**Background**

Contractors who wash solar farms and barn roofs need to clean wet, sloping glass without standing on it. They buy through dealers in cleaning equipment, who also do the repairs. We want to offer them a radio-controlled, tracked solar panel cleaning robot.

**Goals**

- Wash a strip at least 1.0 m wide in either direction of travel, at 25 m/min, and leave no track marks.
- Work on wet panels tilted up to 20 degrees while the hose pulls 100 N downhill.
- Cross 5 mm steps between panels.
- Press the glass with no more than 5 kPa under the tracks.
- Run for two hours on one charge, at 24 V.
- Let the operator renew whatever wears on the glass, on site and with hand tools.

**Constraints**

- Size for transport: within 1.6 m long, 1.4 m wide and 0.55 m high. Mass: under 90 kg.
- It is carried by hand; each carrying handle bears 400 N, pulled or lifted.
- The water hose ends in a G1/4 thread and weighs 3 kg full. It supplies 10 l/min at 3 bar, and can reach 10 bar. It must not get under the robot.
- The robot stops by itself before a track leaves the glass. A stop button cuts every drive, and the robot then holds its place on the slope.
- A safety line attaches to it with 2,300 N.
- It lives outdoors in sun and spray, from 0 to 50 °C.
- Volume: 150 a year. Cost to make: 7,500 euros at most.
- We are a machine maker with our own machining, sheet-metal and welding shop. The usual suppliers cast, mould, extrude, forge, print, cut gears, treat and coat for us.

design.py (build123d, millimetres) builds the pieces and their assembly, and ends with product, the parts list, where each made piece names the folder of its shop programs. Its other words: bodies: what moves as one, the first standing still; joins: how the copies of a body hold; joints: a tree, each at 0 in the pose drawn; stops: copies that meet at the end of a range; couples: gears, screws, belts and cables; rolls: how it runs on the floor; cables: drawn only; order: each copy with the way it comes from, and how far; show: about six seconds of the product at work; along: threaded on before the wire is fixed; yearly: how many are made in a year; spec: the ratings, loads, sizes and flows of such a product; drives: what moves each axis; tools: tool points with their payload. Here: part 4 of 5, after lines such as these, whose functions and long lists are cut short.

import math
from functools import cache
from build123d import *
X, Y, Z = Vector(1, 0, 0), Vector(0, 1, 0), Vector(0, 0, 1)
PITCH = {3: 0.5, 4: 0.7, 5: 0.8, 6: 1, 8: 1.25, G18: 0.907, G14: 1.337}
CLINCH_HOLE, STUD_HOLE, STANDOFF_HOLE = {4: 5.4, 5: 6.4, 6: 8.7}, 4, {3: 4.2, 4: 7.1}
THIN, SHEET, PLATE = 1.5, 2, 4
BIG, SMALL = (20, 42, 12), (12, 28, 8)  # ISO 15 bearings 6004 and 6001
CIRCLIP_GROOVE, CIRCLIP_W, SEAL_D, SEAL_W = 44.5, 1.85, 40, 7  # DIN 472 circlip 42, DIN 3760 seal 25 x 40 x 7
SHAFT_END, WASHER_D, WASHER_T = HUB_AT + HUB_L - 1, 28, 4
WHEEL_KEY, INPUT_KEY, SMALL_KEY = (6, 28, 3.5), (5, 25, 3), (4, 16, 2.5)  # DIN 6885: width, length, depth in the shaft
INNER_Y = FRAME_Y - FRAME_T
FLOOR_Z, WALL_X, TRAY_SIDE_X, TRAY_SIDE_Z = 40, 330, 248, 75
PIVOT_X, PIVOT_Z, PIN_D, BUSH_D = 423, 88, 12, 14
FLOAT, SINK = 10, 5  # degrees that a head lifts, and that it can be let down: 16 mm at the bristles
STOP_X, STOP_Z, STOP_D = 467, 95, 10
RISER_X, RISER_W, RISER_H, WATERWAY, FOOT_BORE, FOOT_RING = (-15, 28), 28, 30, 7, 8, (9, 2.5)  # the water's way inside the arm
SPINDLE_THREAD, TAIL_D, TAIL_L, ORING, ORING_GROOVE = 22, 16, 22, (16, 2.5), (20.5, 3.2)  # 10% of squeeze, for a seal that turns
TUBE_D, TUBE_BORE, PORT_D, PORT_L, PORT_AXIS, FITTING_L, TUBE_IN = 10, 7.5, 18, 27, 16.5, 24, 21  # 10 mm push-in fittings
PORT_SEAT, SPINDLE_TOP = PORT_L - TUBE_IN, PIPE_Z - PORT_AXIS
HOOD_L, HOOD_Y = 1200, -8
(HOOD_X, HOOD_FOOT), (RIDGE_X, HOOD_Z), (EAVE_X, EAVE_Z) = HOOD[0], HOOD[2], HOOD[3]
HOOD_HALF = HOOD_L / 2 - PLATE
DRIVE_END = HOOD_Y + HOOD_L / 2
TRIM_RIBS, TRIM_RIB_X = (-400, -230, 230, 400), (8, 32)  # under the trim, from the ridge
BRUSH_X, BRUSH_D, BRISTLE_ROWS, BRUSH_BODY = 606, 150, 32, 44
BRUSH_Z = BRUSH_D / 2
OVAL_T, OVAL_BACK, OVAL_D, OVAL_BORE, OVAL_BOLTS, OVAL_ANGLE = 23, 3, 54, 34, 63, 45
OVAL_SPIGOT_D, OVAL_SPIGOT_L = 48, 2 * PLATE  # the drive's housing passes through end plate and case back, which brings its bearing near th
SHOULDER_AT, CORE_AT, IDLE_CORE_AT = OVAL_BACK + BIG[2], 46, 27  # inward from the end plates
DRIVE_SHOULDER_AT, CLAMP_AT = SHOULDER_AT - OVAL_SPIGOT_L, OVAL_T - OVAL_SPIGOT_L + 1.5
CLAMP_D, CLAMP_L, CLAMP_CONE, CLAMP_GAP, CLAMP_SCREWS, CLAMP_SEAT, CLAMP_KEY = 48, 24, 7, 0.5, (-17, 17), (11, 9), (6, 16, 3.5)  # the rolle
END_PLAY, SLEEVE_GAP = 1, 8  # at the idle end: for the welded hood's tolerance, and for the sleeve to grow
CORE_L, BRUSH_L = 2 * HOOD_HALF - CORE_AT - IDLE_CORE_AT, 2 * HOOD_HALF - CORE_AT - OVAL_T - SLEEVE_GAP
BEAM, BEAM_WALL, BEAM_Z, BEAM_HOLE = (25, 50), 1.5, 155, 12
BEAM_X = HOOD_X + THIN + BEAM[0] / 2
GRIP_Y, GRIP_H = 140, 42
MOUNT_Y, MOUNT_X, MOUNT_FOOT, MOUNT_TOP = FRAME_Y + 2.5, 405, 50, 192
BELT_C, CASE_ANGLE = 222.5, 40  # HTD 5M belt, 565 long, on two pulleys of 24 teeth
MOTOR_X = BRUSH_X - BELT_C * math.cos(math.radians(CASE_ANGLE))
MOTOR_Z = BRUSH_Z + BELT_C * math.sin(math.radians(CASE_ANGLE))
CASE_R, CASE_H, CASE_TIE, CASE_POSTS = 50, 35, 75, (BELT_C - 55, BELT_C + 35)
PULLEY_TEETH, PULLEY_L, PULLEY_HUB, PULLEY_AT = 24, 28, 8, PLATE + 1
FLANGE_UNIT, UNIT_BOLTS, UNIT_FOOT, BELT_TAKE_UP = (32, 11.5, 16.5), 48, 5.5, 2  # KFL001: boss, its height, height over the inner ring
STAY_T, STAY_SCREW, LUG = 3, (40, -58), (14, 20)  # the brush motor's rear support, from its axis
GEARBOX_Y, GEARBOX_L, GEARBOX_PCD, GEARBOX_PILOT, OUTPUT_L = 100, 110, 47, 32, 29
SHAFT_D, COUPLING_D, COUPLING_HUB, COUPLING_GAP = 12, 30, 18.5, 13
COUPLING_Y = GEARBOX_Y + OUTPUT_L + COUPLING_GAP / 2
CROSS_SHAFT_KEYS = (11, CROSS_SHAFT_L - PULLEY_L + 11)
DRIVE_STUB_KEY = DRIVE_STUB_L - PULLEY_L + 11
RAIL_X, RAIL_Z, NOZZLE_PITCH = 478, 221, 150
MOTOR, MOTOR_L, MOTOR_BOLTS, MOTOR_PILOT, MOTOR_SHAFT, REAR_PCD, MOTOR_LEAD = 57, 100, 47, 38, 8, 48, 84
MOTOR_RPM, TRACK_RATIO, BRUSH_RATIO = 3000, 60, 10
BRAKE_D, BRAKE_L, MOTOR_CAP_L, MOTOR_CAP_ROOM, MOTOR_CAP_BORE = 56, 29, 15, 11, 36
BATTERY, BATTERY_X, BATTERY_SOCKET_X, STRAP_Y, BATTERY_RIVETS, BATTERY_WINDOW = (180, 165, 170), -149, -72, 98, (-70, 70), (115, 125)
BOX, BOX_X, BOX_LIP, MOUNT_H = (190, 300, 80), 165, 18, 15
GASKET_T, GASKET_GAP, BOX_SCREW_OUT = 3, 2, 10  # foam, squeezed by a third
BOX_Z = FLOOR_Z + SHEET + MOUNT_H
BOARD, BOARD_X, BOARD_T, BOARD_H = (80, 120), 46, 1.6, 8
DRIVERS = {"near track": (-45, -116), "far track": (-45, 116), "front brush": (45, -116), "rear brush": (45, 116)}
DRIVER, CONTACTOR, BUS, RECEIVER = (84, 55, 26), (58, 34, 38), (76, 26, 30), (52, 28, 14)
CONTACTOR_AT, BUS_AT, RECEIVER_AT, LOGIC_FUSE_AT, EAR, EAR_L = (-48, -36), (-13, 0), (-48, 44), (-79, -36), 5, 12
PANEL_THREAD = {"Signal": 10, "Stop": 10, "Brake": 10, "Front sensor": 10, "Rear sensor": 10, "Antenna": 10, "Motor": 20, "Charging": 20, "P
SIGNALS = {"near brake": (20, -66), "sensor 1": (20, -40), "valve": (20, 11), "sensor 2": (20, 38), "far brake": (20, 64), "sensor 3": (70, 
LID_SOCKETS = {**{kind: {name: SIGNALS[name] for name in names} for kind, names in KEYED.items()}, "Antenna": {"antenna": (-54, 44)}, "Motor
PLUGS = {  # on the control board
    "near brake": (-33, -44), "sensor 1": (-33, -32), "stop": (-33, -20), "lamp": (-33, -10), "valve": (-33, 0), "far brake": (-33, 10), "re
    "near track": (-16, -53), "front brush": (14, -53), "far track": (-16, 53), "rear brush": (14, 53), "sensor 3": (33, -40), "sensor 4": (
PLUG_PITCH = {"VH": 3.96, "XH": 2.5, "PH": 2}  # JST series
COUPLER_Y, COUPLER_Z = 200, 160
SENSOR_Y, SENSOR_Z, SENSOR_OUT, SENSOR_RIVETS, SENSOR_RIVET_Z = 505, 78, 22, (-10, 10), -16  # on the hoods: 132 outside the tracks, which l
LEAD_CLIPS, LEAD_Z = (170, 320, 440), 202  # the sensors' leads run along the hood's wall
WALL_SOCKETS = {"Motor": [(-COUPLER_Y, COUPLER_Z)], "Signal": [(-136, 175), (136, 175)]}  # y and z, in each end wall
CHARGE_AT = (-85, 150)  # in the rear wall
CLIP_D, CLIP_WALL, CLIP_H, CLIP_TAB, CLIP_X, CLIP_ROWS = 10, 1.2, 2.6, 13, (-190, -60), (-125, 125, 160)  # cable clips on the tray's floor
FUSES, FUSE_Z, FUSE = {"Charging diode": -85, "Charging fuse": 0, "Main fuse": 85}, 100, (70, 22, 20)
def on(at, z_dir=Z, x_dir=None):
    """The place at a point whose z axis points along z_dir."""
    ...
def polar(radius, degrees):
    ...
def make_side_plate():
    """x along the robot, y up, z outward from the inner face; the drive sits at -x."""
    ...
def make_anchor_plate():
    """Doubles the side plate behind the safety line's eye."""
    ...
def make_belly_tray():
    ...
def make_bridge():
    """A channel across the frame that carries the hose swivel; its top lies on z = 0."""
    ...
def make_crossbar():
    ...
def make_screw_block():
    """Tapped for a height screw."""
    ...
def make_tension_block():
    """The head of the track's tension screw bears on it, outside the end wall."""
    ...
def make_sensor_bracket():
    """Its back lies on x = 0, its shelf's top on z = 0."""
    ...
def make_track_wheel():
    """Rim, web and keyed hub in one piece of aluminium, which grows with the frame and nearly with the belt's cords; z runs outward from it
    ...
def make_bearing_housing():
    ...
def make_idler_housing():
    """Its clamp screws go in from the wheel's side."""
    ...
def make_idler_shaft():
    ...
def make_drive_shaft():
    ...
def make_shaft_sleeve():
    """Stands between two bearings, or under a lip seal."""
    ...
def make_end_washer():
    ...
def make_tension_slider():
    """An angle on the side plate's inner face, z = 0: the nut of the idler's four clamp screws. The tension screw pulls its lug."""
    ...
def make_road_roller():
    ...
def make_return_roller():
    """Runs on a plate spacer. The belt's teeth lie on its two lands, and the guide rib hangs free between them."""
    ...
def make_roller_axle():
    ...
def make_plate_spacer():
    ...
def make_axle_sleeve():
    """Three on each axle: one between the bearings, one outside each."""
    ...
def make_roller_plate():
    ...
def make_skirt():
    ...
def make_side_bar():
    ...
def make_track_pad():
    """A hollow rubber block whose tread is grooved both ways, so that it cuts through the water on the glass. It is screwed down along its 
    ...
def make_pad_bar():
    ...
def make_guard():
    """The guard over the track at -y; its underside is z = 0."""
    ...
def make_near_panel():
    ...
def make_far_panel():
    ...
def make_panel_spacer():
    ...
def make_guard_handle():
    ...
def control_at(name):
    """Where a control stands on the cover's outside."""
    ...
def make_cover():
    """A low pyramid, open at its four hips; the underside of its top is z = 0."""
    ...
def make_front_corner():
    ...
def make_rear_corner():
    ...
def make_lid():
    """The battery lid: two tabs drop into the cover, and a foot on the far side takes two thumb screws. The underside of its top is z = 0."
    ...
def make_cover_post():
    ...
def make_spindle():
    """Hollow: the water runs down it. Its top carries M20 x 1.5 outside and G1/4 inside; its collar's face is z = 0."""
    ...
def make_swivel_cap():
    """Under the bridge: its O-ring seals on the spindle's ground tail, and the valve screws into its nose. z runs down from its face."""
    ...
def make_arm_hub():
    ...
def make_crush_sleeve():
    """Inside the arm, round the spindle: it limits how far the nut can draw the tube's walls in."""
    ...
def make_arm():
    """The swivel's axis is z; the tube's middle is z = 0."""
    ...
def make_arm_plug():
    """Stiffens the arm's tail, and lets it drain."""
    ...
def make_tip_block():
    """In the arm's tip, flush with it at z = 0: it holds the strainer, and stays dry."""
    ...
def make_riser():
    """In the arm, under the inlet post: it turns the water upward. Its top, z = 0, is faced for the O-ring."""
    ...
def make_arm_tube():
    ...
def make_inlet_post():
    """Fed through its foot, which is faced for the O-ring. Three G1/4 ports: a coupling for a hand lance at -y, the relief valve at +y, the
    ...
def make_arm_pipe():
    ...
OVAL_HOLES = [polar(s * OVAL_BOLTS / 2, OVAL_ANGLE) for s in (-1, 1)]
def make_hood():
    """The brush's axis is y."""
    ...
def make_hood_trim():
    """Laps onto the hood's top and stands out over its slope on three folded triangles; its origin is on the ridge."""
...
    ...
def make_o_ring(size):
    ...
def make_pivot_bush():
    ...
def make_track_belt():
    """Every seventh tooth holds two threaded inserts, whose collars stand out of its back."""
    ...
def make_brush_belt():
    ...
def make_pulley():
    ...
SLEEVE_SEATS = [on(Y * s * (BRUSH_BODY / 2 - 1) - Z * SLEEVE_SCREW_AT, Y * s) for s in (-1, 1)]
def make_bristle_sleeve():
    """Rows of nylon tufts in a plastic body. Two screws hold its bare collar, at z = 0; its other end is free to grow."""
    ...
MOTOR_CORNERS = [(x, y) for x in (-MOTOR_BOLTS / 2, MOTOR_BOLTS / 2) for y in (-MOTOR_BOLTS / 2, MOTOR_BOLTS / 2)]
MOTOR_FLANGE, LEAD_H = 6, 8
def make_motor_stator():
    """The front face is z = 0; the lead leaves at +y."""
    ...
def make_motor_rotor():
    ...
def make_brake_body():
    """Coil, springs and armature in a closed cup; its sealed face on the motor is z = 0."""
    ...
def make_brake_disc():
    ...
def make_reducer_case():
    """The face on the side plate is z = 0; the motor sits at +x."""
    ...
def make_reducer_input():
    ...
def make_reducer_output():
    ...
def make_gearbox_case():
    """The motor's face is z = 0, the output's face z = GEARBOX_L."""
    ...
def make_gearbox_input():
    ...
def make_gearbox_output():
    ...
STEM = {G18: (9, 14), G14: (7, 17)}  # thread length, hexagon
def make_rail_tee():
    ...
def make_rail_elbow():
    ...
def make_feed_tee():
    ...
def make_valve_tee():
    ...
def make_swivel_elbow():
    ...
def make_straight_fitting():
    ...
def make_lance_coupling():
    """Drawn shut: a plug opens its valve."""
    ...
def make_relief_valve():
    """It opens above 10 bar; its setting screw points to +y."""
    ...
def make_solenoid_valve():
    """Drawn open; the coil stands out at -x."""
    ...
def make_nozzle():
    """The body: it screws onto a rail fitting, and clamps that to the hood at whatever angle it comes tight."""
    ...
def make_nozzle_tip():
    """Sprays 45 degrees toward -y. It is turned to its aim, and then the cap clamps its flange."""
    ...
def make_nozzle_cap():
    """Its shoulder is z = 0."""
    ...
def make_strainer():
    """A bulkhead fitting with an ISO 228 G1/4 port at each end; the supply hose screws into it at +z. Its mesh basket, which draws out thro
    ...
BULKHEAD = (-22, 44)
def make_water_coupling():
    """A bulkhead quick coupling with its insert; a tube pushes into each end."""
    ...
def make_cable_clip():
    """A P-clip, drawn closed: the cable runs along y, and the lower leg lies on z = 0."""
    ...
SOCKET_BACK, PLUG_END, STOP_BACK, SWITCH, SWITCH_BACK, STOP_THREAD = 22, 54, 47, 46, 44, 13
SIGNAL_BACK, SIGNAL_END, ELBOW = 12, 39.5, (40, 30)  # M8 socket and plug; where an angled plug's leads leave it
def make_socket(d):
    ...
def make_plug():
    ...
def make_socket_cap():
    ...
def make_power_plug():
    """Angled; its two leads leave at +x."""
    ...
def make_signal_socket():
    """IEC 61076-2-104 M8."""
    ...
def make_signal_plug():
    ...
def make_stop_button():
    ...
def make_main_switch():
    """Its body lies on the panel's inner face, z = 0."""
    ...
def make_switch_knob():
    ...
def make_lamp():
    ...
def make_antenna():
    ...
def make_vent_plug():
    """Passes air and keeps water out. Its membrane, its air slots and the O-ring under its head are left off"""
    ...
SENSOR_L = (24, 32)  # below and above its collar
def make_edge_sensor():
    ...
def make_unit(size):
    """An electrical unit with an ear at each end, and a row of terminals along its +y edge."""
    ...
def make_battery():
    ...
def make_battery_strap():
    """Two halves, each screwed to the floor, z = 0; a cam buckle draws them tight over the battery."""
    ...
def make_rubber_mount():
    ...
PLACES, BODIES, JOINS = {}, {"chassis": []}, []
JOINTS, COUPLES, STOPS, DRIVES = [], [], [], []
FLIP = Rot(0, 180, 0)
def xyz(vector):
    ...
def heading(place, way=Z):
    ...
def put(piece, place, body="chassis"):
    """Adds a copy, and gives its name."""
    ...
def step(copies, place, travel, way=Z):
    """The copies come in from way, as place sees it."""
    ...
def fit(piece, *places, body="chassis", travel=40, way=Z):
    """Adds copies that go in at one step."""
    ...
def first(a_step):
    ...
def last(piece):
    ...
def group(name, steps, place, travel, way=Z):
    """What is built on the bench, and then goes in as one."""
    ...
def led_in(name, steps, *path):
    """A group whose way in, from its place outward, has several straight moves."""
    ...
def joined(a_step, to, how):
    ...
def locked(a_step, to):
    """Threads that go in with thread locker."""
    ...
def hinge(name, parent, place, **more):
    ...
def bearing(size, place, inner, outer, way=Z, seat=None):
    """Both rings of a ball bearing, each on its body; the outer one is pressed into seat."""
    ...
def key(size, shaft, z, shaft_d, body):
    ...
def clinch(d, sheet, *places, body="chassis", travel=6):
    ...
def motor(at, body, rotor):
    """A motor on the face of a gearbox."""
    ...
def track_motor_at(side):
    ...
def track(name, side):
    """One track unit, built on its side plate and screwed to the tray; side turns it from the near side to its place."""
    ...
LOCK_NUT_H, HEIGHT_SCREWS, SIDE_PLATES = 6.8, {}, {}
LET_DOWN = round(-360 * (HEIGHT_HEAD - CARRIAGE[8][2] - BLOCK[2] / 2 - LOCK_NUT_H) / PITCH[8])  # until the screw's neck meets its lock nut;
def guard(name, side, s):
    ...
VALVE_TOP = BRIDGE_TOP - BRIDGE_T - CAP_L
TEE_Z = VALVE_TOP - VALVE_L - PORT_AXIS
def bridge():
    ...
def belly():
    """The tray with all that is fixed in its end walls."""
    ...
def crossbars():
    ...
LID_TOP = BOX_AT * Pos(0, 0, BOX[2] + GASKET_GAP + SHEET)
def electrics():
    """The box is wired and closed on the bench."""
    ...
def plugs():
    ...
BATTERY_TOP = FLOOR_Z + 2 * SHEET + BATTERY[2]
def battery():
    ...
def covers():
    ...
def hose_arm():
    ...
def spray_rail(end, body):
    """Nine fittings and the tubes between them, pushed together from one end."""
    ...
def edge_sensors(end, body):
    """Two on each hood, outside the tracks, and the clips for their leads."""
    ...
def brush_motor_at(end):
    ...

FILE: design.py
def head(name, end):
    """A brush head; end turns it from +x to its place."""
    body, brush, shaft, rotor = name + " head", name + " brush", name + " cross shaft", name + " brush rotor"
    axis, across = end * Pos(BRUSH_X, HOOD_Y, BRUSH_Z), lambda x, y, z: end * on((x, y, z), -Y, X)
    steps = [fit("Hood", axis, body=body)]
    hood, stay = last("Hood"), across(MOTOR_X, GEARBOX_Y - GEARBOX_L - MOTOR_L, MOTOR_Z)
    weld = lambda piece, place, way: joined(fit(piece, place, body=body, way=way), hood, "weld")  # TIG
    steps += [weld("Beam", end * Pos(BEAM_X, HOOD_Y, BEAM_Z), X), weld("Idle end plate", across(BRUSH_X, HOOD_Y - HOOD_HALF, BRUSH_Z), Z),
              weld("Drive end plate", across(BRUSH_X, DRIVE_END, BRUSH_Z), -Z), weld("Near mount", across(PIVOT_X, -MOUNT_Y, PIVOT_Z), -X),
              weld("Far mount", across(PIVOT_X, MOUNT_Y, PIVOT_Z), -X), weld("Motor plate", across(MOTOR_X, GEARBOX_Y + PLATE, MOTOR_Z), -X),
              weld("Stay lug", stay * Pos(*STAY_SCREW, -PLATE), -X),
              joined(fit("Trim rib", *[across(RIDGE_X, HOOD_Y + y + PLATE / 2, HOOD_Z) for y in TRIM_RIBS], body=body, way=Y), hood, "weld")]
    ribs = steps[-1]["put"]
    JOINS.extend([last("Beam"), last(plate), "weld"] for plate in ("Idle end plate", "Drive end plate"))
    case_x = Vector(MOTOR_X - BRUSH_X, 0, MOTOR_Z - BRUSH_Z).normalized()
    case = end * on((BRUSH_X, DRIVE_END, BRUSH_Z), Y, case_x)
    feet = [end * Pos(BEAM_X, HOOD_Y + s * GRIP_Y, BEAM_TOP) for s in (-1, 1)]
    steps += [clinch(6, last("Drive end plate"), case * Pos(CASE_TIE, 0, -PLATE) * FLIP, body=body),
              clinch(6, last("Stay lug"), stay * Pos(*STAY_SCREW, -PLATE) * FLIP, body=body),
              joined(fit("Hood trim", end * Pos(RIDGE_X, HOOD_Y, HOOD_Z), body=body, travel=90), hood, "glue"),  # structural acrylic
              fit("Hood handle", end * on((BEAM_X, HOOD_Y, HOOD_Z), Z, Y), body=body),
              fit("Handle pillar", *feet, body=body, way=X, travel=30),
              fit("Cap screw M6x70", *[foot * Pos(0, 0, -BEAM_WALL) * FLIP for foot in feet], body=body, travel=130)]
    JOINS.extend([last("Hood trim"), rib, "glue"] for rib in ribs)
    sides = [end * on((0, s * MOUNT_Y, 0), Y * s, X * -s) for s in (-1, 1)]
    spot = lambda k, x, z, out=0: sides[k] * Pos(x * (1 - 2 * k), z, out)
    for k in (0, 1):
        steps += [fit("Stop pin", spot(k, STOP_X, STOP_Z) * FLIP, body=body, travel=10), locked(fit("Button screw M6x16", spot(k, STOP_X, STOP_Z, PLATE), body=body), last("Stop pin"))]
    steps += edge_sensors(end, body) + spray_rail(end, body)

    # The roller's two bearings; inward is measured from an end plate. The clamp's cradle stands at the bottom, four teeth of the pulley on from the belt case's line.
    inward = lambda s, a: end * on((BRUSH_X, HOOD_Y + s * (HOOD_HALF - a), BRUSH_Z), Y * s, -case_x.rotate(Axis.Y, 4 * 360 / PULLEY_TEETH))
    oval, core, stub = Vector(*polar(1, OVAL_ANGLE)).rotate(Axis.X, 90), inward(1, CORE_AT), inward(1, DRIVE_SHOULDER_AT)

    def brush_bearing(s, housing, shoulder, out=0):
        parts = [fit("Brush seal", inward(s, OVAL_T - out), body=body, travel=70), bearing(BIG, inward(s, shoulder), brush, body),
                 fit(housing, end * on((BRUSH_X, HOOD_Y + s * (HOOD_HALF + out), BRUSH_Z), Y * -s, oval), body=body, way=-Z, travel=70)]
        JOINS.extend([last(piece), last(housing), "press"] for piece in ("Bearing 6004 outer", "Brush seal"))
        return parts

    steps += led_in(name + " drive stub", [fit("Drive stub", stub, body=brush), key(CLAMP_KEY, stub, STUB_NECK - CLAMP_L / 2, BIG[0], brush),
                                           *brush_bearing(1, "Drive housing", DRIVE_SHOULDER_AT, OVAL_SPIGOT_L)], heading(end, Y * -40), Z * -90)

    # Gearmotor, coupling, cross shaft
    at = brush_motor_at(end)
    rear, turn = at * Pos(0, 0, -MOTOR_L - STAY_T) * FLIP, end * on((MOTOR_X, 0, MOTOR_Z), Y, case_x) * Rot(0, 0, 180 / PULLEY_TEETH)
    output = turn * Pos(0, 0, GEARBOX_Y - GEARBOX_L)
    steps += group(name + " brush gearmotor", [
        {"put": [put("Gearbox case", at, body), put("Gearbox input", at, rotor), put("Gearbox output", output, shaft)]},
        key(SMALL_KEY, output, GEARBOX_L + OUTPUT_L - CROSS_SHAFT_KEYS[0], SHAFT_D, shaft), *motor(at, body, rotor),
        fit("Motor stay", stay, body=body), fit("Motor cap", rear, body=body), fit("Cap screw M3x25", *[rear * Pos(x, y, MOTOR_CAP_L) for x, y in REAR_BOLTS], body=body)], at, 35, -Z)
    coupling, rod = turn * Pos(0, 0, COUPLING_Y), turn * Pos(0, 0, COUPLING_Y + COUPLING_GAP / 2 + 1)
    hubs = [coupling, coupling * Rot(180, 0, 0)]
    set_screw = lambda hub, z: hub * on((SHAFT_D / 2 - SMALL_KEY[2] + SMALL_KEY[0] + 6, 0, z), X)
    steps += [fit("Cap screw M4x12", *[at * Pos(x, y, GEARBOX_L + PLATE) for x, y in GEARBOX_BOLTS], body=body),
              fit("End washer", stay * Pos(*STAY_SCREW, STAY_T), body=body), fit("Cap screw M6x16", stay * Pos(*STAY_SCREW, STAY_T + WASHER_T), body=body),
              step([put("Coupling", hubs[0], shaft), put("Coupling spider", coupling, shaft), put("Coupling", hubs[1], shaft)], coupling, 30),
              *group(shaft, [fit("Cross shaft", rod, body=shaft), key(SMALL_KEY, rod, CROSS_SHAFT_KEYS[0], SHAFT_D, shaft)], rod, 30)]
    steps += [locked(fit("Set screw M4x6", set_screw(hub, COUPLING_SCREW_Z), body=shaft, travel=10), copy) for hub, copy in zip(hubs, (f"Coupling-{len(PLACES['Coupling']) - 1}", last("Coupling")))]

    # Belt case. The cross shaft swings 0.25 degrees about the coupling for the belt's whole take-up; the flange bearing aligns itself, and its nuts are outside.
    top = case * Pos(BELT_C, 0)
    insert = top * FLIP * Rot(0, 0, 120)
    steps += group(name + " case back", [fit("Case back", case, body=body), step([put("Flange bearing", top * FLIP, body), put("Bearing insert", insert, shaft)], insert, 30),
                                         fit("Carriage bolt M6x20", *[top * Pos(x, y, PLATE) for x, y in UNIT_HOLES], body=body),
                                         fit("Lock nut M6", *[top * FLIP * Pos(x, y, UNIT_FOOT) for x, y in UNIT_HOLES], body=body)], case, 60)
    steps += [locked(fit("Set screw M4x4", insert * Rot(0, 0, a) * on((INSERT_D / 2, 0, INSERT_SCREW_Z), X), body=shaft, travel=10), last("Bearing insert")) for a in INSERT_SCREWS]
    steps += [fit("Cap screw M6x20", *[end * on((BRUSH_X + x, DRIVE_END + PLATE, BRUSH_Z + z), Y) for x, z in OVAL_HOLES], body=body),
              fit("Button screw M6x16", case * Pos(CASE_TIE, 0, PLATE), body=body),
              key(SMALL_KEY, stub, DRIVE_STUB_KEY, SHAFT_D, brush), key(SMALL_KEY, rod, CROSS_SHAFT_KEYS[1], SHAFT_D, shaft)]
    pulleys = []
    for hub, owner in ((inward(1, -PLATE - PULLEY_AT), brush), (turn * Pos(0, 0, DRIVE_END + PULLEY_AT), shaft)):
        steps += [fit("Pulley", hub, body=owner), locked(fit("Set screw M4x6", set_screw(hub, PULLEY_HUB / 2), body=owner, travel=10), last("Pulley"))]
        pulleys.append(last("Pulley"))
    # The endless belt slides on together with its flanged pulleys
    steps.append({"put": [put("Brush belt", case * Pos(0, 0, PULLEY_AT + (PULLEY_HUB + PULLEY_L) / 2), body)], "in_place": "wound"})
    lid = fit("Case lid", case * Pos(0, 0, CASE_H), body=body)
    steps += group(name + " case", [lid, joined(fit("Case post", *[case * Pos(x, 0, PLATE) for x in CASE_POSTS], body=body, way=-Z), first(lid), "weld"),
                                    joined(fit("Case rim", case, body=body, way=-Z), first(lid), "weld")], case, 50)
    steps.append(fit("Cap screw M5x12", *[case * Pos(x, 0) * FLIP for x in CASE_POSTS], body=body, travel=20))

    # The roller comes up from below: two screws in its clamp and two at the idle end hold it, and the drive stays as it is. The bristle sleeve slides on over the idle end.
    bench = [fit("Core tube", core, body=brush)]
    bench += [joined(fit(piece, place, body=brush), last("Core tube"), "glue") for piece, place in (("Core plug", core), ("Idle stub", inward(-1, IDLE_CORE_AT)))]  # epoxy takes up the raw tube's play
    bench += [fit("Bristle sleeve", core, body=brush, way=-Z, travel=CORE_L + 40), *[fit("Button screw M5x16", core * seat, body=brush) for seat in SLEEVE_SEATS],
              *brush_bearing(-1, "Brush housing", SHOULDER_AT + END_PLAY)]
    steps += [fit("Clamp cap", inward(1, CLAMP_AT + CLAMP_L), body=brush, way=-Z), *group(name + " roller", bench, core, 170, X)]
    JOINS.append([last("Core plug"), last("Drive stub"), "clamp"])
    steps += [locked(fit("Cap screw M6x20", *[core * on((CLAMP_SEAT[1], y, CLAMP_FACE - CLAMP_L / 2), X) for y in CLAMP_SCREWS], body=brush), last("Clamp cap")),
              fit("Cap screw M6x16", *[across(BRUSH_X + x, HOOD_Y - HOOD_L / 2, BRUSH_Z + z) for x, z in OVAL_HOLES], body=body)]

    # The head slides over the frame's horns, and two pins hold it.
    steps = group(body, steps, end, 110, X)
    # It lies on its two height screws, drawn with the bristles just touching; the panel lifts it off them.
    forward = heading(end, X).X > 0
    hinge(body, "chassis", across(PIVOT_X, 0, PIVOT_Z), range=[-SINK, FLOAT], after={HEIGHT_SCREWS[forward, far]: LET_DOWN for far in (False, True)}, holds_by="load")
    for k in (0, 1):
        pin, loose = spot(k, PIVOT_X, PIVOT_Z, PLATE) * Rot(0, 0, 90), f"{name} pin {k + 1}"
        hinge(loose, body, pin)
        steps += [fit("Clevis pin", pin, body=loose, travel=30), fit("Washer M12", pin * Pos(0, 0, INNER_Y - MOUNT_Y - PLATE) * FLIP, body=body, travel=15),
                  joined(fit("R-clip", end * on((PIVOT_X, (2 * k - 1) * (MOUNT_Y + PLATE - PIN_HOLE_AT), PIVOT_Z), Y, -Z), body=loose, way=-X, travel=28), last("Clevis pin"), "snap")]
    steps.append({"put": [put("Motor plug", end * on((WALL_X, -COUPLER_Y, COUPLER_Z), X))], "path": [xyz(heading(end, way)) for way in (X * 45, Y * 40, Z * 150)]})
    steps.append({"put": [put("Signal plug", end * on((WALL_X, y, z), X)) for y, z in WALL_SOCKETS["Signal"]], "path": [xyz(heading(end, way)) for way in (X * 32, Z * 150)]})
    STOPS.extend({"joint": body, "at": angle, "between": [last("Stop pin"), SIDE_PLATES["far" if forward else "near"]]} for angle in (-SINK, FLOAT))
    hinge(brush, body, core)
    hinge(shaft, body, rod)
    hinge(rotor, body, at)
    COUPLES.extend([{"follows": shaft, "drive": brush, "between": pulleys[::-1], "belt": last("Brush belt")},
                    {"follows": rotor, "drive": shaft, "ratio": BRUSH_RATIO, "between": [last("Gearbox input"), last("Gearbox output")], "unit": True}])
    # 0.48 N m at the motor, 10:1, 90% through gearbox and belt
    DRIVES.append({"joint": brush, "by": [last("Motor stator"), last("Motor rotor")], "rated": 4.2, "peak": 8, "speed": 6 * MOTOR_RPM / BRUSH_RATIO})
    return steps


ENDS = {"front": Rot(0, 0, 0), "rear": Rot(0, 0, 180)}
NEAR, FAR = ENDS.values()
# Screws without a lock nut or spring washer go into metal with medium thread locker, and pipe threads with sealant; only those on turning shafts and stops are listed as joins
ORDER = belly()
ORDER[0] = {"put": ORDER[0]["put"]}
ORDER += crossbars() + electrics() + track("near", NEAR) + bridge() + guard("near", NEAR, -1) + track("far", FAR) + guard("far", FAR, 1)
ORDER += plugs() + battery() + covers() + hose_arm() + head("front", ENDS["front"]) + head("rear", ENDS["rear"])


# ---------------------------------------------------------------- cables and hoses

def cable(d, finish, *corners, body=None, after=0):
    """A cable through corners, each rounded to a little over three diameters (five on a water tube); what follows corner number after rides on body."""
    points, through = [Vector(p) for p in corners], []
    ways = [(b - a).normalized() for a, b in zip(points, points[1:])]
    owner = lambda k: body if body and k > after else "chassis"
    through.append([owner(0), xyz(points[0]), xyz(ways[0])])
    for k, (a, b) in enumerate(zip(ways, ways[1:]), 1):
        back = (5 if d == TUBE_D else 3.3) * d * math.tan(math.radians(a.get_angle(b) / 2))
        through += [[owner(k), xyz(points[k] - a * back), xyz(a)], [owner(k), xyz(points[k] + b * back), xyz(b)]][: 1 + (back > 0.01)]
    return {"d": d, "finish": finish, "through": through + [[owner(len(ways)), xyz(points[-1]), xyz(ways[-1])]]}


def turned(end, *points):
    return [(end * Pos(p)).position for p in points]


def lid_socket(kind, name, z):
    """The point z above the lid, on a socket's axis."""
    return (LID_TOP * Pos(*(SIGNALS if kind == "Signal" else LID_SOCKETS[kind])[name], z)).position


def from_plug(kind, name, z):
    """Out of a plug on the lid, and up to height z."""
    top = lid_socket(kind, name, PLUG_END if kind == "Motor" else SIGNAL_END)
    return [top, (top.X, top.Y, z)]


def from_control(name, back, out=15):
    """Out of the back of a control on the cover."""
    return [(control_at(name) * Pos(0, 0, -z)).position for z in (back, back + out)]


def board_plug(name, dy=0):
    return Vector(BOX_X + BOARD_X + PLUGS[name][0], PLUGS[name][1] + dy, BOX_Z + BOARD_H + BOARD_T)


def on_unit(size, at, dx=0, dy=0):
    return Vector(BOX_X + at[0] + dx, at[1] + dy, BOX_Z + SHEET + size[2])


def arch(a, b, z):
    return [a, (a.X, a.Y, BOX_Z + z), (b.X, b.Y, BOX_Z + z), b]


def clipped(row, start, end, dy=0):
    """A run along the floor through a row of clips."""
    return [(x, CLIP_ROWS[row] + dy, FLOOR_Z + SHEET + CLIP_WALL + CLIP_D / 2) for x in (start, end)]


def box_wiring():
    """Inside the box: the sockets' tails are long enough to lay the lid aside."""
    contactor, bus, receiver, fuse = (lambda dx=0, dy=0, unit=unit: on_unit(*unit, dx, dy) for unit in ((CONTACTOR, CONTACTOR_AT), (BUS, BUS_AT), (RECEIVER, RECEIVER_AT), (FUSE, LOGIC_FUSE_AT)))
    drop = lambda d, finish, foot, back: cable(d, finish, (foot.X, foot.Y, LID_TOP.position.Z - back), foot)
    bus_end, low = bus(0, EAR_L - BUS[0] / 2), BOX_Z + 25
    cables = [
        # Power socket, contactor, bus block, and back
        drop(5, RED, contactor(12, 7), SOCKET_BACK), drop(5, BLACK, bus(-10, -12), SOCKET_BACK),
        cable(5, RED, (contactor().X + CONTACTOR[1] / 2, bus_end.Y - 20, low), (bus_end.X, bus_end.Y - 20, low), (bus_end.X, bus_end.Y, low)),
        # The board's supply through its own fuse, the contactor's coil, the receiver
        cable(3, RED, *arch(contactor(-10, -14), fuse(0, -14), 54)), cable(2, RED, *arch(fuse(0, 17), board_plug("supply", -PLUG_PITCH["VH"] / 2), 50)),
        cable(2, BLACK, *arch(bus(4, -14), board_plug("supply", PLUG_PITCH["VH"] / 2), 40)), cable(3, SHEATH, *arch(contactor(0, -14), board_plug("contactor"), 54)),
        cable(3, SHEATH, *arch(receiver(6, -2), board_plug("receiver", -PLUG_PITCH["PH"] / 2), 37)), cable(2, BLACK, *arch(receiver(6, 4), board_plug("receiver", PLUG_PITCH["PH"]), 37)),
        drop(3, BLACK, receiver(-6), SIGNAL_BACK)]
    for name, at in DRIVERS.items():  # each driver's motor tail, its two supply wires and its signal lead
        e, s = (math.copysign(1, v) for v in at)
        cables += [drop(8, BLACK, on_unit(DRIVER, at), SOCKET_BACK), cable(3, SHEATH, *arch(board_plug(name), on_unit(DRIVER, at, 24, -22 * s), 39))]
        cables += [cable(3, colour, *arch(bus(6 * e + dx, 19 * s), on_unit(DRIVER, at, dx - 15 * (e > 0), -22 * s), 44)) for dx, colour in ((-2, RED), (2, BLACK))]
    for name in SIGNALS:
        back, foot = lid_socket("Signal", name, -SIGNAL_BACK), board_plug(name)
        cables.append(cable(3, SHEATH, back, back - Z * 10, foot + Z * 25, foot))
    return cables


def power_wiring():
    battery = Vector(BATTERY_X + BATTERY_SOCKET_X - ELBOW[0], 0, BATTERY_TOP + ELBOW[1])
    box, switch = lid_socket("Power", "power", ELBOW[1]) - X * ELBOW[0], control_at("switch").position - Z * 33
    fuse = lambda name, dy, x=SHEET - WALL_X + FUSE[2]: (x, FUSES[name] + dy, FUSE_Z)
    link = lambda a, b, dy: cable(3, RED, fuse(a, 15), fuse(a, 15, -292), fuse(b, dy, -292), fuse(b, dy))
    charge = lambda dy, x=SOCKET_BACK - WALL_X: (x, CHARGE_AT[0] + dy, CHARGE_AT[1])
    return [
        # Battery plug, main fuse, main switch, the box's power plug, and back
        cable(5, RED, battery + Y * 5, (-280, 5, battery.Z), fuse("Main fuse", -15, -280), fuse("Main fuse", -15)),
        cable(5, RED, fuse("Main fuse", 15), fuse("Main fuse", 15, -274), *clipped(1, -274, 22, -2.3), (22, 100, 165), (80, 90, 178), (80, 90, switch.Z), (switch.X - SWITCH / 2, 90, switch.Z)),
        cable(5, RED, switch - Y * SWITCH / 2, (switch.X, 40, switch.Z), (70, box.Y + 5, 215), (70, box.Y + 5, box.Z), box + Y * 5),
        cable(5, BLACK, battery - Y * 5, (-280, -5, battery.Z), *clipped(0, -280, 22, 2.3), (22, box.Y - 5, box.Z), box - Y * 5),
        # The charging socket: plus through the diode and its own fuse to the main fuse's battery side, and minus
        cable(3, RED, charge(-4), charge(-4, -292), fuse("Charging diode", -15, -292), fuse("Charging diode", -15)),
        link("Charging diode", "Charging fuse", -15), link("Charging fuse", "Main fuse", -21),
        cable(3, BLACK, charge(4), charge(4, -292), (-292, 0, battery.Z - 6), battery - Z * 6)]


BLACK, RED, SHEATH = "black rubber", "red plastic", "grey plastic"


def wiring():
    socket, (_, (sensor_y, sensor_z)) = WALL_X - SOCKET_BACK, WALL_SOCKETS["Signal"]
    signal = lambda name, *corners, z=196: cable(4, SHEATH, *from_plug("Signal", name, z), *corners)
    motor_lead = lambda name, *corners, z=225: cable(8, BLACK, *from_plug("Motor", name, z), *corners)
    (near, near_brake), (far, far_brake) = [[(track_motor_at(side) * Pos(0, y, z)).position for y, z in ((MOTOR / 2 + LEAD_H, -MOTOR_LEAD), (BRAKE_D / 2, -MOTOR_L - 18))] for side in (NEAR, FAR)]
    cables = box_wiring() + power_wiring() + [
        motor_lead("near track", (120, near.Y, 225), (120, near.Y, 172), (near.X, near.Y, 172), near),
        motor_lead("far track", (far.X, far.Y, 225), far),
        motor_lead("front brush", (255, -COUPLER_Y, 225), (255, -COUPLER_Y, COUPLER_Z), (socket, -COUPLER_Y, COUPLER_Z)),
        motor_lead("rear brush", (95, CLIP_ROWS[2], 236), (95, CLIP_ROWS[2], 150), (18, CLIP_ROWS[2], 150), *clipped(2, 18, -275), (-275, COUPLER_Y, COUPLER_Z), (-socket, COUPLER_Y, COUPLER_Z), z=236),
        signal("near brake", (165, -150, 196), (165, near.Y, 152), (near_brake.X, near.Y, 152), near_brake),
        signal("far brake", (165, 140, 196), (far_brake.X, 172, 152), (far_brake.X, far.Y, 152), far_brake),
        signal("valve", (130, 11, 200), (36, 11, 172), (36, 11, 100), (-28, 0, 100), (-28, 0, VALVE_TOP - 39), z=200),
        signal("stop", *from_control("stop", STOP_BACK)[::-1], z=204),
        signal("lamp", *from_control("lamp", 20, 23)[::-1], z=215),
        cable(3, BLACK, *from_plug("Antenna", "antenna", 235), *from_control("antenna", 14)[::-1])]
    for s, rear, front, y in ((-1, "sensor 1", "sensor 3", -85), (1, "sensor 2", "sensor 4", 68)):  # to the sensors' sockets in the end walls, and on from there to the hoods
        lane, wall = clipped(s > 0, 34, -292, 2.6 * s), lambda x: (x, s * sensor_y, sensor_z)
        cables += [signal(rear, (75, y, 184), (*lane[0][:2], 184), *lane, wall(-292), wall(SIGNAL_BACK - WALL_X), z=204), signal(front, wall(285), wall(WALL_X - SIGNAL_BACK), z=204)]
        x, head_top = HOOD_X - CLIP_WALL - CLIP_D / 2, Vector(HOOD_X - SENSOR_OUT, s * SENSOR_Y, SENSOR_Z + SENSOR_L[1])
        lead = [wall(WALL_X + SIGNAL_END), wall(400), (450, s * sensor_y, 145), (x, s * sensor_y, 145), (x, s * sensor_y, LEAD_Z), (x, s * (SENSOR_Y - 30), LEAD_Z), head_top + Z * 60, head_top]
        cables += [cable(4, BLACK, *turned(end, *lead), body=name + " head", after=2) for name, end in ENDS.items()]
    for name, end in ENDS.items():  # the brush motor's lead, and the water from the valve to the spray rail
        lead = Vector(MOTOR_X, GEARBOX_Y - GEARBOX_L - MOTOR_LEAD, MOTOR_Z - MOTOR / 2 - LEAD_H)
        cables += [cable(8, BLACK, *turned(end, (WALL_X + PLUG_END, -COUPLER_Y, COUPLER_Z), (450, -COUPLER_Y, COUPLER_Z), (lead.X, lead.Y, 135), lead), body=name + " head", after=1),
                   cable(TUBE_D, BLACK, *turned(end, (0, PORT_SEAT, TEE_Z), (0, 60, TEE_Z), (0, 190, 185), (200, 190, 185), (265, COUPLER_Y, COUPLER_Z), (WALL_X + BULKHEAD[0] + TUBE_IN, COUPLER_Y, COUPLER_Z))),
                   cable(TUBE_D, BLACK, *turned(end, (WALL_X + BULKHEAD[1] - TUBE_IN, COUPLER_Y, COUPLER_Z), (420, COUPLER_Y, COUPLER_Z), (RAIL_X, 140, 124), (RAIL_X, HOOD_Y, 124), (RAIL_X, HOOD_Y, RAIL_Z - PORT_SEAT)),
                         body=name + " head", after=1)]
    return cables


if __name__ == "__main__":
    assembly = Compound(children=[
        *[at * make_belly_tray() for at in PLACES["Belly tray"]],  # Belly tray
        *[at * make_clinch_nut(6) for at in PLACES["Clinch nut M6"]],  # Clinch nut M6
        *[at * make_battery_tray() for at in PLACES["Battery tray"]],  # Battery tray
        *[at * make_blind_rivet(2 * SHEET) for at in PLACES["Rivet 4x8"]],  # Rivet 4x8
        *[at * make_clinch_nut(4) for at in PLACES["Clinch nut M4"]],  # Clinch nut M4
        *[at * make_cable_clip() for at in PLACES["Cable clip"]],  # Cable clip
        *[at * make_screw("ISO7380", 4, 8) for at in PLACES["Button screw M4x8"]],  # Button screw M4x8
        *[at * make_clinch_nut(5) for at in PLACES["Clinch nut M5"]],  # Clinch nut M5
        *[at * make_socket(PANEL_THREAD["Motor"]) for at in PLACES["Motor socket"]],  # Motor socket
        *[at * make_nut(20, 24, 6) for at in PLACES["Socket nut M20"]],  # Socket nut M20
        *[at * make_signal_socket() for at in PLACES["Signal socket"]],  # Signal socket
        *[at * make_nut(10, 12, 2.5) for at in PLACES["Socket nut M10"]],  # Socket nut M10
        *[at * make_nut(20, 30, 10) for at in PLACES["Thin nut M20"]],  # Thin nut M20
        *[at * make_water_coupling() for at in PLACES["Water coupling"]],  # Water coupling
        *[at * make_nut(16, 24, 8) for at in PLACES["Thin nut M16"]],  # Thin nut M16
        *[at * make_sensor_bracket() for at in PLACES["Sensor bracket"]],  # Sensor bracket
        *[at * make_edge_sensor() for at in PLACES["Edge sensor"]],  # Edge sensor
        *[at * make_nut(18, 24, 4) for at in PLACES["Sensor nut"]],  # Sensor nut
        *[at * make_stop_button() for at in PLACES["Stop button"]],  # Stop button
        *[at * make_nut(22, 27, 5) for at in PLACES["Panel nut"]],  # Panel nut
        *[at * make_socket(PANEL_THREAD["Charging"]) for at in PLACES["Charging socket"]],  # Charging socket
        *[at * make_socket_cap() for at in PLACES["Socket cap"]],  # Socket cap
        *[at * make_lamp() for at in PLACES["Lamp"]],  # Lamp
        *[at * make_nut(12, 18, 6) for at in PLACES["Thin nut M12"]],  # Thin nut M12
        *[at * make_antenna() for at in PLACES["Antenna"]],  # Antenna
        *[at * make_main_switch() for at in PLACES["Main switch"]],  # Main switch
        *[at * make_switch_knob() for at in PLACES["Switch knob"]],  # Switch knob
        *[at * make_unit(FUSE) for at in PLACES["Main fuse"]],  # Main fuse
        *[at * make_unit(FUSE) for at in PLACES["Charging fuse"]],  # Charging fuse
        *[at * make_unit(FUSE) for at in PLACES["Charging diode"]],  # Charging diode
        *[at * make_crossbar() for at in PLACES["Crossbar"]],  # Crossbar
        *[at * make_screw("ISO4762", 5, 12) for at in PLACES["Cap screw M5x12"]],  # Cap screw M5x12
        *[at * make_box() for at in PLACES["Box"]],  # Box
        *[at * make_stud(12) for at in PLACES["Stud M4x12"]],  # Stud M4x12
        *[at * make_stud(6) for at in PLACES["Stud M4x6"]],  # Stud M4x6
        *[at * make_washer(4, STANDOFF_HOLE[4], SHEET + GASKET_GAP) for at in PLACES["Lid standoff"]],  # Lid standoff
        *[at * make_blind_standoff() for at in PLACES["Board standoff"]],  # Board standoff
        *[at * make_rubber_mount() for at in PLACES["Rubber mount"]],  # Rubber mount
        *[at * make_vent_plug() for at in PLACES["Vent plug"]],  # Vent plug
        *[at * make_unit(DRIVER) for at in PLACES["Motor driver"]],  # Motor driver
        *[at * make_unit(CONTACTOR) for at in PLACES["Contactor"]],  # Contactor
        *[at * make_unit(BUS) for at in PLACES["Bus block"]],  # Bus block
        *[at * make_unit(RECEIVER) for at in PLACES["Receiver"]],  # Receiver
        *[at * make_unit(FUSE) for at in PLACES["Logic fuse"]],  # Logic fuse
        *[at * make_nut(4, 7, 5) for at in PLACES["Lock nut M4"]],  # Lock nut M4
        *[at * make_control_board() for at in PLACES["Control board"]],  # Control board
        *[at * make_screw("ISO4762", 3, 5) for at in PLACES["Cap screw M3x5"]],  # Cap screw M3x5
        *[at * make_signal_socket() for at in PLACES["Antenna socket"]],  # Antenna socket
        *[at * make_signal_socket() for at in PLACES["Stop socket"]],  # Stop socket
        *[at * make_signal_socket() for at in PLACES["Brake socket"]],  # Brake socket
        *[at * make_signal_socket() for at in PLACES["Front sensor socket"]],  # Front sensor socket
        *[at * make_signal_socket() for at in PLACES["Rear sensor socket"]],  # Rear sensor socket
        *[at * make_socket(PANEL_THREAD["Power"]) for at in PLACES["Power socket"]],  # Power socket
        *[at * make_nut(28, 33, 6) for at in PLACES["Socket nut M28"]],  # Socket nut M28
        *[at * make_box_gasket() for at in PLACES["Box gasket"]],  # Box gasket
        *[at * make_box_lid() for at in PLACES["Box lid"]],  # Box lid
        *[at * make_screw("ISO7380", 4, 6) for at in PLACES["Button screw M4x6"]],  # Button screw M4x6
        *[at * make_side_plate() for at in PLACES["Side plate"]],  # Side plate
        *[at * make_pivot_bush() for at in PLACES["Pivot bush"]],  # Pivot bush
        *[at * make_tension_block() for at in PLACES["Tension block"]],  # Tension block
        *[at * make_screw_block() for at in PLACES["Screw block"]],  # Screw block
        *[at * make_nut(8, 13, LOCK_NUT_H) for at in PLACES["Nut M8"]],  # Nut M8
        *[at * make_carriage_bolt(8, 50) for at in PLACES["Height screw"]],  # Height screw
        *[at * make_screw("ISO10642", 5, 16) for at in PLACES["Countersunk screw M5x16"]],  # Countersunk screw M5x16
        *[at * make_road_roller() for at in PLACES["Road roller"]],  # Road roller
        *[at * make_inner_ring(SMALL) for at in PLACES["Bearing 6001 inner"]],  # Bearing 6001 inner
        *[at * make_outer_ring(SMALL) for at in PLACES["Bearing 6001 outer"]],  # Bearing 6001 outer
        *[at * make_axle_sleeve() for at in PLACES["Axle sleeve"]],  # Axle sleeve
        *[at * make_roller_axle() for at in PLACES["Roller axle"]],  # Roller axle
        *[at * make_plate_spacer() for at in PLACES["Plate spacer"]],  # Plate spacer
        *[at * make_side_bar() for at in PLACES["Side bar"]],  # Side bar

        *[at * make_return_roller() for at in PLACES["Return roller"]],  # Return roller
        *[at * make_eye_bolt() for at in PLACES["Anchor eye"]],  # Anchor eye
        *[at * make_anchor_plate() for at in PLACES["Anchor plate"]],  # Anchor plate
        *[at * make_nut(12, 19, 12) for at in PLACES["Lock nut M12"]],  # Lock nut M12
        *[at * make_screw("ISO4762", 6, 16) for at in PLACES["Cap screw M6x16"]],  # Cap screw M6x16
        *[at * make_bearing_housing() for at in PLACES["Bearing housing"]],  # Bearing housing
        *[at * make_idler_housing() for at in PLACES["Idler housing"]],  # Idler housing
        *[at * make_inner_ring(BIG) for at in PLACES["Bearing 6004 inner"]],  # Bearing 6004 inner
        *[at * make_outer_ring(BIG) for at in PLACES["Bearing 6004 outer"]],  # Bearing 6004 outer
        *[at * make_shaft_sleeve() for at in PLACES["Shaft sleeve"]],  # Shaft sleeve
        *[at * make_circlip() for at in PLACES["Circlip"]],  # Circlip
        *[at * make_lip_seal(SEAL_D) for at in PLACES["Lip seal"]],  # Lip seal
        *[at * make_drive_shaft() for at in PLACES["Drive shaft"]],  # Drive shaft
        *[at * make_key(WHEEL_KEY) for at in PLACES["Key 6x28"]],  # Key 6x28
        *[at * make_key(INPUT_KEY) for at in PLACES["Key 5x25"]],  # Key 5x25
        *[at * make_track_wheel() for at in PLACES["Track wheel"]],  # Track wheel
        *[at * make_end_washer() for at in PLACES["End washer"]],  # End washer
        *[at * make_washer(6.4, 12, 0.5) for at in PLACES["Spring washer M6"]],  # Spring washer M6
        *[at * make_screw("ISO4762", 6, 20) for at in PLACES["Cap screw M6x20"]],  # Cap screw M6x20
        *[at * make_reducer_case() for at in PLACES["Reducer case"]],  # Reducer case
        *[at * make_reducer_input() for at in PLACES["Reducer input"]],  # Reducer input
        *[at * make_reducer_output() for at in PLACES["Reducer output"]],  # Reducer output
        *[at * make_motor_stator() for at in PLACES["Motor stator"]],  # Motor stator
        *[at * make_motor_rotor() for at in PLACES["Motor rotor"]],  # Motor rotor
        *[at * make_screw("ISO4762", 4, 12) for at in PLACES["Cap screw M4x12"]],  # Cap screw M4x12
        *[at * make_brake_body() for at in PLACES["Brake body"]],  # Brake body
        *[at * make_brake_disc() for at in PLACES["Brake disc"]],  # Brake disc
        *[at * make_screw("ISO4762", 3, 35) for at in PLACES["Cap screw M3x35"]],  # Cap screw M3x35
        *[at * make_screw("ISO4762", 6, 90) for at in PLACES["Cap screw M6x90"]],  # Cap screw M6x90
        *[at * make_idler_shaft() for at in PLACES["Idler shaft"]],  # Idler shaft
        *[at * make_tension_slider() for at in PLACES["Tension slider"]],  # Tension slider
        *[at * make_track_belt() for at in PLACES["Track belt"]],  # Track belt
        *[at * make_track_pad() for at in PLACES["Track pad"]],  # Track pad
        *[at * make_pad_bar() for at in PLACES["Pad bar"]],  # Pad bar
        *[at * make_screw("ISO7380", 3, 6) for at in PLACES["Button screw M3x6"]],  # Button screw M3x6
        *[at * make_screw("ISO4762", 6, 130) for at in PLACES["Cap screw M6x130"]],  # Cap screw M6x130
        *[at * make_screw("ISO4762", 5, 10) for at in PLACES["Cap screw M5x10"]],  # Cap screw M5x10
        *[at * make_screw("ISO4762", 8, 20) for at in PLACES["Cap screw M8x20"]],  # Cap screw M8x20
        *[at * make_roller_plate() for at in PLACES["Roller plate"]],  # Roller plate
        *[at * make_skirt() for at in PLACES["Skirt"]],  # Skirt
        *[at * make_screw("ISO7380", 5, 10) for at in PLACES["Button screw M5x10"]],  # Button screw M5x10
        *[at * make_bridge() for at in PLACES["Bridge"]],  # Bridge
        *[at * make_cover_post() for at in PLACES["Cover post"]],  # Cover post
        *[at * make_spindle() for at in PLACES["Spindle"]],  # Spindle
        *[at * make_o_ring(ORING) for at in PLACES["Swivel O-ring"]],  # Swivel O-ring
        *[at * make_swivel_cap() for at in PLACES["Swivel cap"]],  # Swivel cap
        *[at * make_screw("ISO4762", 6, 25) for at in PLACES["Cap screw M6x25"]],  # Cap screw M6x25
        *[at * make_solenoid_valve() for at in PLACES["Solenoid valve"]],  # Solenoid valve
        *[at * make_valve_tee() for at in PLACES["Valve tee"]],  # Valve tee
        *[at * make_guard() for at in PLACES["Guard"]],  # Guard
        *[at * make_screw("ISO7380", 6, 16) for at in PLACES["Button screw M6x16"]],  # Button screw M6x16
        *[at * make_screw("ISO7380", 5, 8) for at in PLACES["Button screw M5x8"]],  # Button screw M5x8
        *[at * make_panel_spacer() for at in PLACES["Panel spacer"]],  # Panel spacer
        *[at * make_near_panel() for at in PLACES["Near panel"]],  # Near panel
        *[at * make_guard_handle() for at in PLACES["Guard handle"]],  # Guard handle
        *[at * make_screw("ISO4762", 6, 40) for at in PLACES["Cap screw M6x40"]],  # Cap screw M6x40
        *[at * make_far_panel() for at in PLACES["Far panel"]],  # Far panel
        *[at * make_screw("ISO7380", 6, 40) for at in PLACES["Button screw M6x40"]],  # Button screw M6x40
        *[at * make_nut(6, 10, 7) for at in PLACES["Lock nut M6"]],  # Lock nut M6
        *[at * make_signal_plug() for at in PLACES["Signal plug"]],  # Signal plug
        *[at * make_signal_plug() for at in PLACES["Antenna plug"]],  # Antenna plug
        *[at * make_signal_plug() for at in PLACES["Stop plug"]],  # Stop plug
        *[at * make_signal_plug() for at in PLACES["Brake plug"]],  # Brake plug
        *[at * make_signal_plug() for at in PLACES["Front sensor plug"]],  # Front sensor plug
        *[at * make_signal_plug() for at in PLACES["Rear sensor plug"]],  # Rear sensor plug
        *[at * make_power_plug() for at in PLACES["Power plug"]],  # Power plug
        *[at * make_battery() for at in PLACES["Battery"]],  # Battery
        *[at * make_battery_strap() for at in PLACES["Battery strap"]],  # Battery strap
        *[at * make_washer(6.4, 12, 1.6) for at in PLACES["Washer M6"]],  # Washer M6
        *[at * make_screw("ISO7380", 6, 10) for at in PLACES["Button screw M6x10"]],  # Button screw M6x10
        *[at * make_cover() for at in PLACES["Cover"]],  # Cover
        *[at * make_rear_corner() for at in PLACES["Rear corner"]],  # Rear corner
        *[at * make_blind_rivet(2 * THIN) for at in PLACES["Rivet 4x6"]],  # Rivet 4x6
        *[at * make_front_corner() for at in PLACES["Front corner"]],  # Front corner
        *[at * make_screw("ISO7380", 5, 12) for at in PLACES["Button screw M5x12"]],  # Button screw M5x12
        *[at * make_lid() for at in PLACES["Lid"]],  # Lid
        *[at * make_thumb_screw() for at in PLACES["Thumb screw"]],  # Thumb screw
        *[at * make_riser() for at in PLACES["Riser"]],  # Riser
        *[at * make_straight_fitting() for at in PLACES["Straight fitting"]],  # Straight fitting
        *[at * make_arm_tube() for at in PLACES["Arm tube"]],  # Arm tube
        *[at * make_tip_block() for at in PLACES["Tip block"]],  # Tip block
        *[at * make_strainer() for at in PLACES["Strainer"]],  # Strainer
        *[at * make_arm() for at in PLACES["Arm"]],  # Arm
        *[at * make_crush_sleeve() for at in PLACES["Crush sleeve"]],  # Crush sleeve
        *[at * make_arm_plug() for at in PLACES["Arm plug"]],  # Arm plug
        *[at * make_screw("ISO7380", 4, 10) for at in PLACES["Button screw M4x10"]],  # Button screw M4x10
        *[at * make_inlet_post() for at in PLACES["Inlet post"]],  # Inlet post
        *[at * make_lance_coupling() for at in PLACES["Lance coupling"]],  # Lance coupling
        *[at * make_relief_valve() for at in PLACES["Relief valve"]],  # Relief valve
        *[at * make_arm_hub() for at in PLACES["Arm hub"]],  # Arm hub
        *[at * make_washer(21, 37, 3) for at in PLACES["Washer M20"]],  # Washer M20
        *[at * make_swivel_elbow() for at in PLACES["Swivel elbow"]],  # Swivel elbow
        *[at * make_o_ring(FOOT_RING) for at in PLACES["Riser O-ring"]],  # Riser O-ring
        *[at * make_arm_pipe() for at in PLACES["Arm pipe"]],  # Arm pipe
        *[at * make_screw("ISO4762", 5, 40) for at in PLACES["Cap screw M5x40"]],  # Cap screw M5x40
        *[at * make_hood() for at in PLACES["Hood"]],  # Hood
        *[at * make_beam() for at in PLACES["Beam"]],  # Beam
        *[at * make_idle_end_plate() for at in PLACES["Idle end plate"]],  # Idle end plate
        *[at * make_drive_end_plate() for at in PLACES["Drive end plate"]],  # Drive end plate
        *[at * make_near_mount() for at in PLACES["Near mount"]],  # Near mount
        *[at * make_far_mount() for at in PLACES["Far mount"]],  # Far mount
        *[at * make_motor_plate() for at in PLACES["Motor plate"]],  # Motor plate
        *[at * make_stay_lug() for at in PLACES["Stay lug"]],  # Stay lug
        *[at * make_trim_rib() for at in PLACES["Trim rib"]],  # Trim rib
        *[at * make_hood_trim() for at in PLACES["Hood trim"]],  # Hood trim
        *[at * make_hood_handle() for at in PLACES["Hood handle"]],  # Hood handle
        *[at * make_handle_pillar() for at in PLACES["Handle pillar"]],  # Handle pillar
        *[at * make_screw("ISO4762", 6, 70) for at in PLACES["Cap screw M6x70"]],  # Cap screw M6x70
        *[at * make_stop_pin() for at in PLACES["Stop pin"]],  # Stop pin
        *[at * make_rail_elbow() for at in PLACES["Rail elbow"]],  # Rail elbow
        *[at * make_spray_tube() for at in PLACES["Spray tube"]],  # Spray tube
        *[at * make_rail_tee() for at in PLACES["Rail tee"]],  # Rail tee
        *[at * make_feed_tube() for at in PLACES["Feed tube"]],  # Feed tube
        *[at * make_feed_tee() for at in PLACES["Feed tee"]],  # Feed tee
        *[at * make_nozzle() for at in PLACES["Nozzle"]],  # Nozzle
        *[at * make_nozzle_tip() for at in PLACES["Nozzle tip"]],  # Nozzle tip
        *[at * make_nozzle_cap() for at in PLACES["Nozzle cap"]],  # Nozzle cap
        *[at * make_core_tube() for at in PLACES["Core tube"]],  # Core tube
        *[at * make_bristle_sleeve() for at in PLACES["Bristle sleeve"]],  # Bristle sleeve
        *[at * make_drive_stub() for at in PLACES["Drive stub"]],  # Drive stub
        *[at * make_core_plug() for at in PLACES["Core plug"]],  # Core plug
        *[at * make_clamp_cap() for at in PLACES["Clamp cap"]],  # Clamp cap
        *[at * make_key(CLAMP_KEY) for at in PLACES["Key 6x16"]],  # Key 6x16
        *[at * make_screw("ISO7380", 5, 16) for at in PLACES["Button screw M5x16"]],  # Button screw M5x16
        *[at * make_lip_seal(BIG[1]) for at in PLACES["Brush seal"]],  # Brush seal
        *[at * make_brush_housing() for at in PLACES["Brush housing"]],  # Brush housing
        *[at * make_drive_housing() for at in PLACES["Drive housing"]],  # Drive housing
        *[at * make_idle_stub() for at in PLACES["Idle stub"]],  # Idle stub
        *[at * make_gearbox_case() for at in PLACES["Gearbox case"]],  # Gearbox case
        *[at * make_gearbox_input() for at in PLACES["Gearbox input"]],  # Gearbox input
        *[at * make_gearbox_output() for at in PLACES["Gearbox output"]],  # Gearbox output
        *[at * make_key(SMALL_KEY) for at in PLACES["Key 4x16"]],  # Key 4x16
        *[at * make_motor_stay() for at in PLACES["Motor stay"]],  # Motor stay
        *[at * make_motor_cap() for at in PLACES["Motor cap"]],  # Motor cap
        *[at * make_screw("ISO4762", 3, 25) for at in PLACES["Cap screw M3x25"]],  # Cap screw M3x25
        *[at * make_coupling() for at in PLACES["Coupling"]],  # Coupling
        *[at * make_coupling_spider() for at in PLACES["Coupling spider"]],  # Coupling spider
        *[at * make_cross_shaft() for at in PLACES["Cross shaft"]],  # Cross shaft
        *[at * make_screw("ISO4026", 4, 6) for at in PLACES["Set screw M4x6"]],  # Set screw M4x6
        *[at * make_case_back() for at in PLACES["Case back"]],  # Case back
        *[at * make_flange_bearing() for at in PLACES["Flange bearing"]],  # Flange bearing
        *[at * make_bearing_insert() for at in PLACES["Bearing insert"]],  # Bearing insert
        *[at * make_carriage_bolt(6, 20) for at in PLACES["Carriage bolt M6x20"]],  # Carriage bolt M6x20
        *[at * make_screw("ISO4026", 4, 4) for at in PLACES["Set screw M4x4"]],  # Set screw M4x4
        *[at * make_pulley() for at in PLACES["Pulley"]],  # Pulley
        *[at * make_brush_belt() for at in PLACES["Brush belt"]],  # Brush belt
        *[at * make_case_lid() for at in PLACES["Case lid"]],  # Case lid
        *[at * make_case_post() for at in PLACES["Case post"]],  # Case post
        *[at * make_case_rim() for at in PLACES["Case rim"]],  # Case rim
        *[at * make_clevis_pin() for at in PLACES["Clevis pin"]],  # Clevis pin
        *[at * make_washer(13, 24, 2.5) for at in PLACES["Washer M12"]],  # Washer M12
        *[at * make_r_clip() for at in PLACES["R-clip"]],  # R-clip
        *[at * make_plug() for at in PLACES["Motor plug"]],  # Motor plug
    ])


# ---------------------------------------------------------------- the product

def made(material, finish, *names):
    return {name: {"folder": name.lower().replace(" ", "_"), "material": material, "finish": finish} for name in names}


def bought(what, material, finish, grams, *threads, **more):
    return {"bought": what, "material": material, "finish": finish, "grams": grams, **({"threads": list(threads)} if threads else {}), **more}


def thread(male, d, start, end, pitch=None):
    start, end = ([0, 0, p] if isinstance(p, (int, float)) else list(p) for p in (start, end))
    return {"male": male, "d": d, "pitch": pitch or PITCH.get(d, 1.5), "from": start, "to": end}


def stem(d):
    return thread(True, d, 0, -STEM[d][0])


ALU_SHEET, ALU_BAR, ALU_TUBE, STAINLESS, ACETAL = "aluminium 5052-H32", "aluminium 6061-T6", "aluminium 6063-T6", "stainless steel 303", "acetal (POM)"
GREY, DARK, LIGHT, GREEN = "#5c5d60 paint", "#3a3b3d paint", "#9c9c9e paint", "#2fbd6a paint"
STANDARDS = {"Cap screw": "ISO4762", "Button screw": "ISO7380", "Countersunk screw": "ISO10642", "Set screw": "ISO4026"}
MOTOR_NAME = "brushless motor 57 mm, 24 V 150 W, 3000 rpm, 0.48 N m, Hall sensors, IP65"
REDUCER_NAME, GEARBOX_NAME = "right-angle planetary reducer 60:1, 25 N m rated, 50 N m peak, hollow shaft 14, sealed", "planetary gearbox 57 mm, 10:1, 8 N m rated, 16 N m peak, shaft 12, sealed"
BRAKE_NAME, PUSH_IN = "enclosed spring-applied brake 1 N m, 24 V 9 W, bore 8, 56 x 29, IP65", "for 10 mm tube, 16 bar"
COUPLING_NAME, FLANGE_UNIT_NAME = "flexible jaw coupling 30 x 50, bores 12 with keyways, 12 N m, 1 degree", "self-aligning flange bearing unit KFL001, bore 12, sealed stainless insert"
SMALL_PLUGS = {"Signal": "4 x 4 A, keyed", "Stop": "5 x 3 A, B-coded", "Brake": "3 x 4 A, keyed", "Front sensor": "6 x 1.5 A, keyed", "Rear sensor": "8 x 1.5 A, keyed", "Antenna": "coaxial, 50 ohm"}
motor_holes = [thread(False, 4, (x, y, 0), (x, y, 8)) for x, y in MOTOR_CORNERS]

PIECES = {
    **made(ALU_SHEET, DARK, "Side plate", "Belly tray", "Roller plate", "Skirt", "Sensor bracket", "Idle end plate", "Drive end plate", "Near mount", "Far mount", "Motor plate", "Motor stay", "Stay lug", "Case back", "Case lid"),
    **made(ALU_SHEET, GREY, "Guard", "Cover", "Lid", "Front corner", "Rear corner"),
    **made(ALU_SHEET, GREEN, "Near panel", "Far panel", "Hood trim"),
    **made(ALU_SHEET, LIGHT, "Hood", "Trim rib", "Case rim"),
    **made(ALU_SHEET, "aluminium", "Bridge", "Anchor plate", "Battery tray", "Pad bar", "Box", "Box lid"),
    **made(ALU_BAR, GREY, "Crossbar"),
    **made(ALU_BAR, DARK, "Case post"),
    **made(ALU_BAR, "aluminium", "Screw block", "Tension block", "Tension slider", "Bearing housing", "Idler housing", "Plate spacer", "Axle sleeve", "Panel spacer", "Cover post", "Arm hub", "Crush sleeve", "Tip block", "Handle pillar", "Brush housing", "Drive housing", "Core plug", "Clamp cap"),
    **made(ALU_BAR, "dark grey anodised aluminium", "Track wheel"),
    **made(ALU_TUBE, "aluminium", "Arm", "Core tube"),
    **made(ALU_TUBE, LIGHT, "Beam"),
    **made(STAINLESS, "stainless steel", "Drive shaft", "Idler shaft", "Shaft sleeve", "End washer", "Roller axle", "Spindle", "Stop pin", "Idle stub", "Drive stub", "Cross shaft"),
    **made(STAINLESS, "stainless steel", "Swivel cap", "Inlet post", "Riser"),  # water stands in them, against brass
    **made("stainless steel 304", "stainless steel", "Arm pipe"),
    **made(ALU_BAR, "polished aluminium", "Side bar"),  # bent soft, then aged: the robot is carried by them
    **made("aluminium 6061-T4", "polished aluminium", "Guard handle", "Hood handle"),
    **made(ACETAL, "#4a4a4e plastic", "Road roller", "Return roller", "Arm plug", "Motor cap"),  # the carbon-filled grade that bears sunlight
    **made("PA6", "black plastic", "Spray tube", "Feed tube", "Arm tube"),
    **made("rubber EPDM", "black rubber", "Track pad"),
    **made("foam", "black rubber", "Box gasket"),  # closed-cell EPDM sponge
    **made("FR4", "green", "Control board"),
    **{name: {"bought": f"{standard} {name.split()[-1]}", "finish": "stainless steel"} for name in PLACES for kind, standard in STANDARDS.items() if name.startswith(kind)},
    **{f"Clinch nut M{d}": {"bought": f"CLINCH M{d}"} for d in CLINCH_HOLE},
    **{f"Thin nut M{d}": {"bought": f"ISO4035 M{d}x1.5", "finish": "stainless steel"} for d in (12, 16, 20)},
    **{f"Socket nut M{d}": bought(f"panel nut M{d} x {pitch}", "PA6", "black plastic", grams, thread(False, d, 0, high, pitch)) for d, pitch, high, grams in ((10, 0.75, 2.5, 0.15), (20, 1.5, 6, 1.3), (28, 1.5, 6, 2.3))},
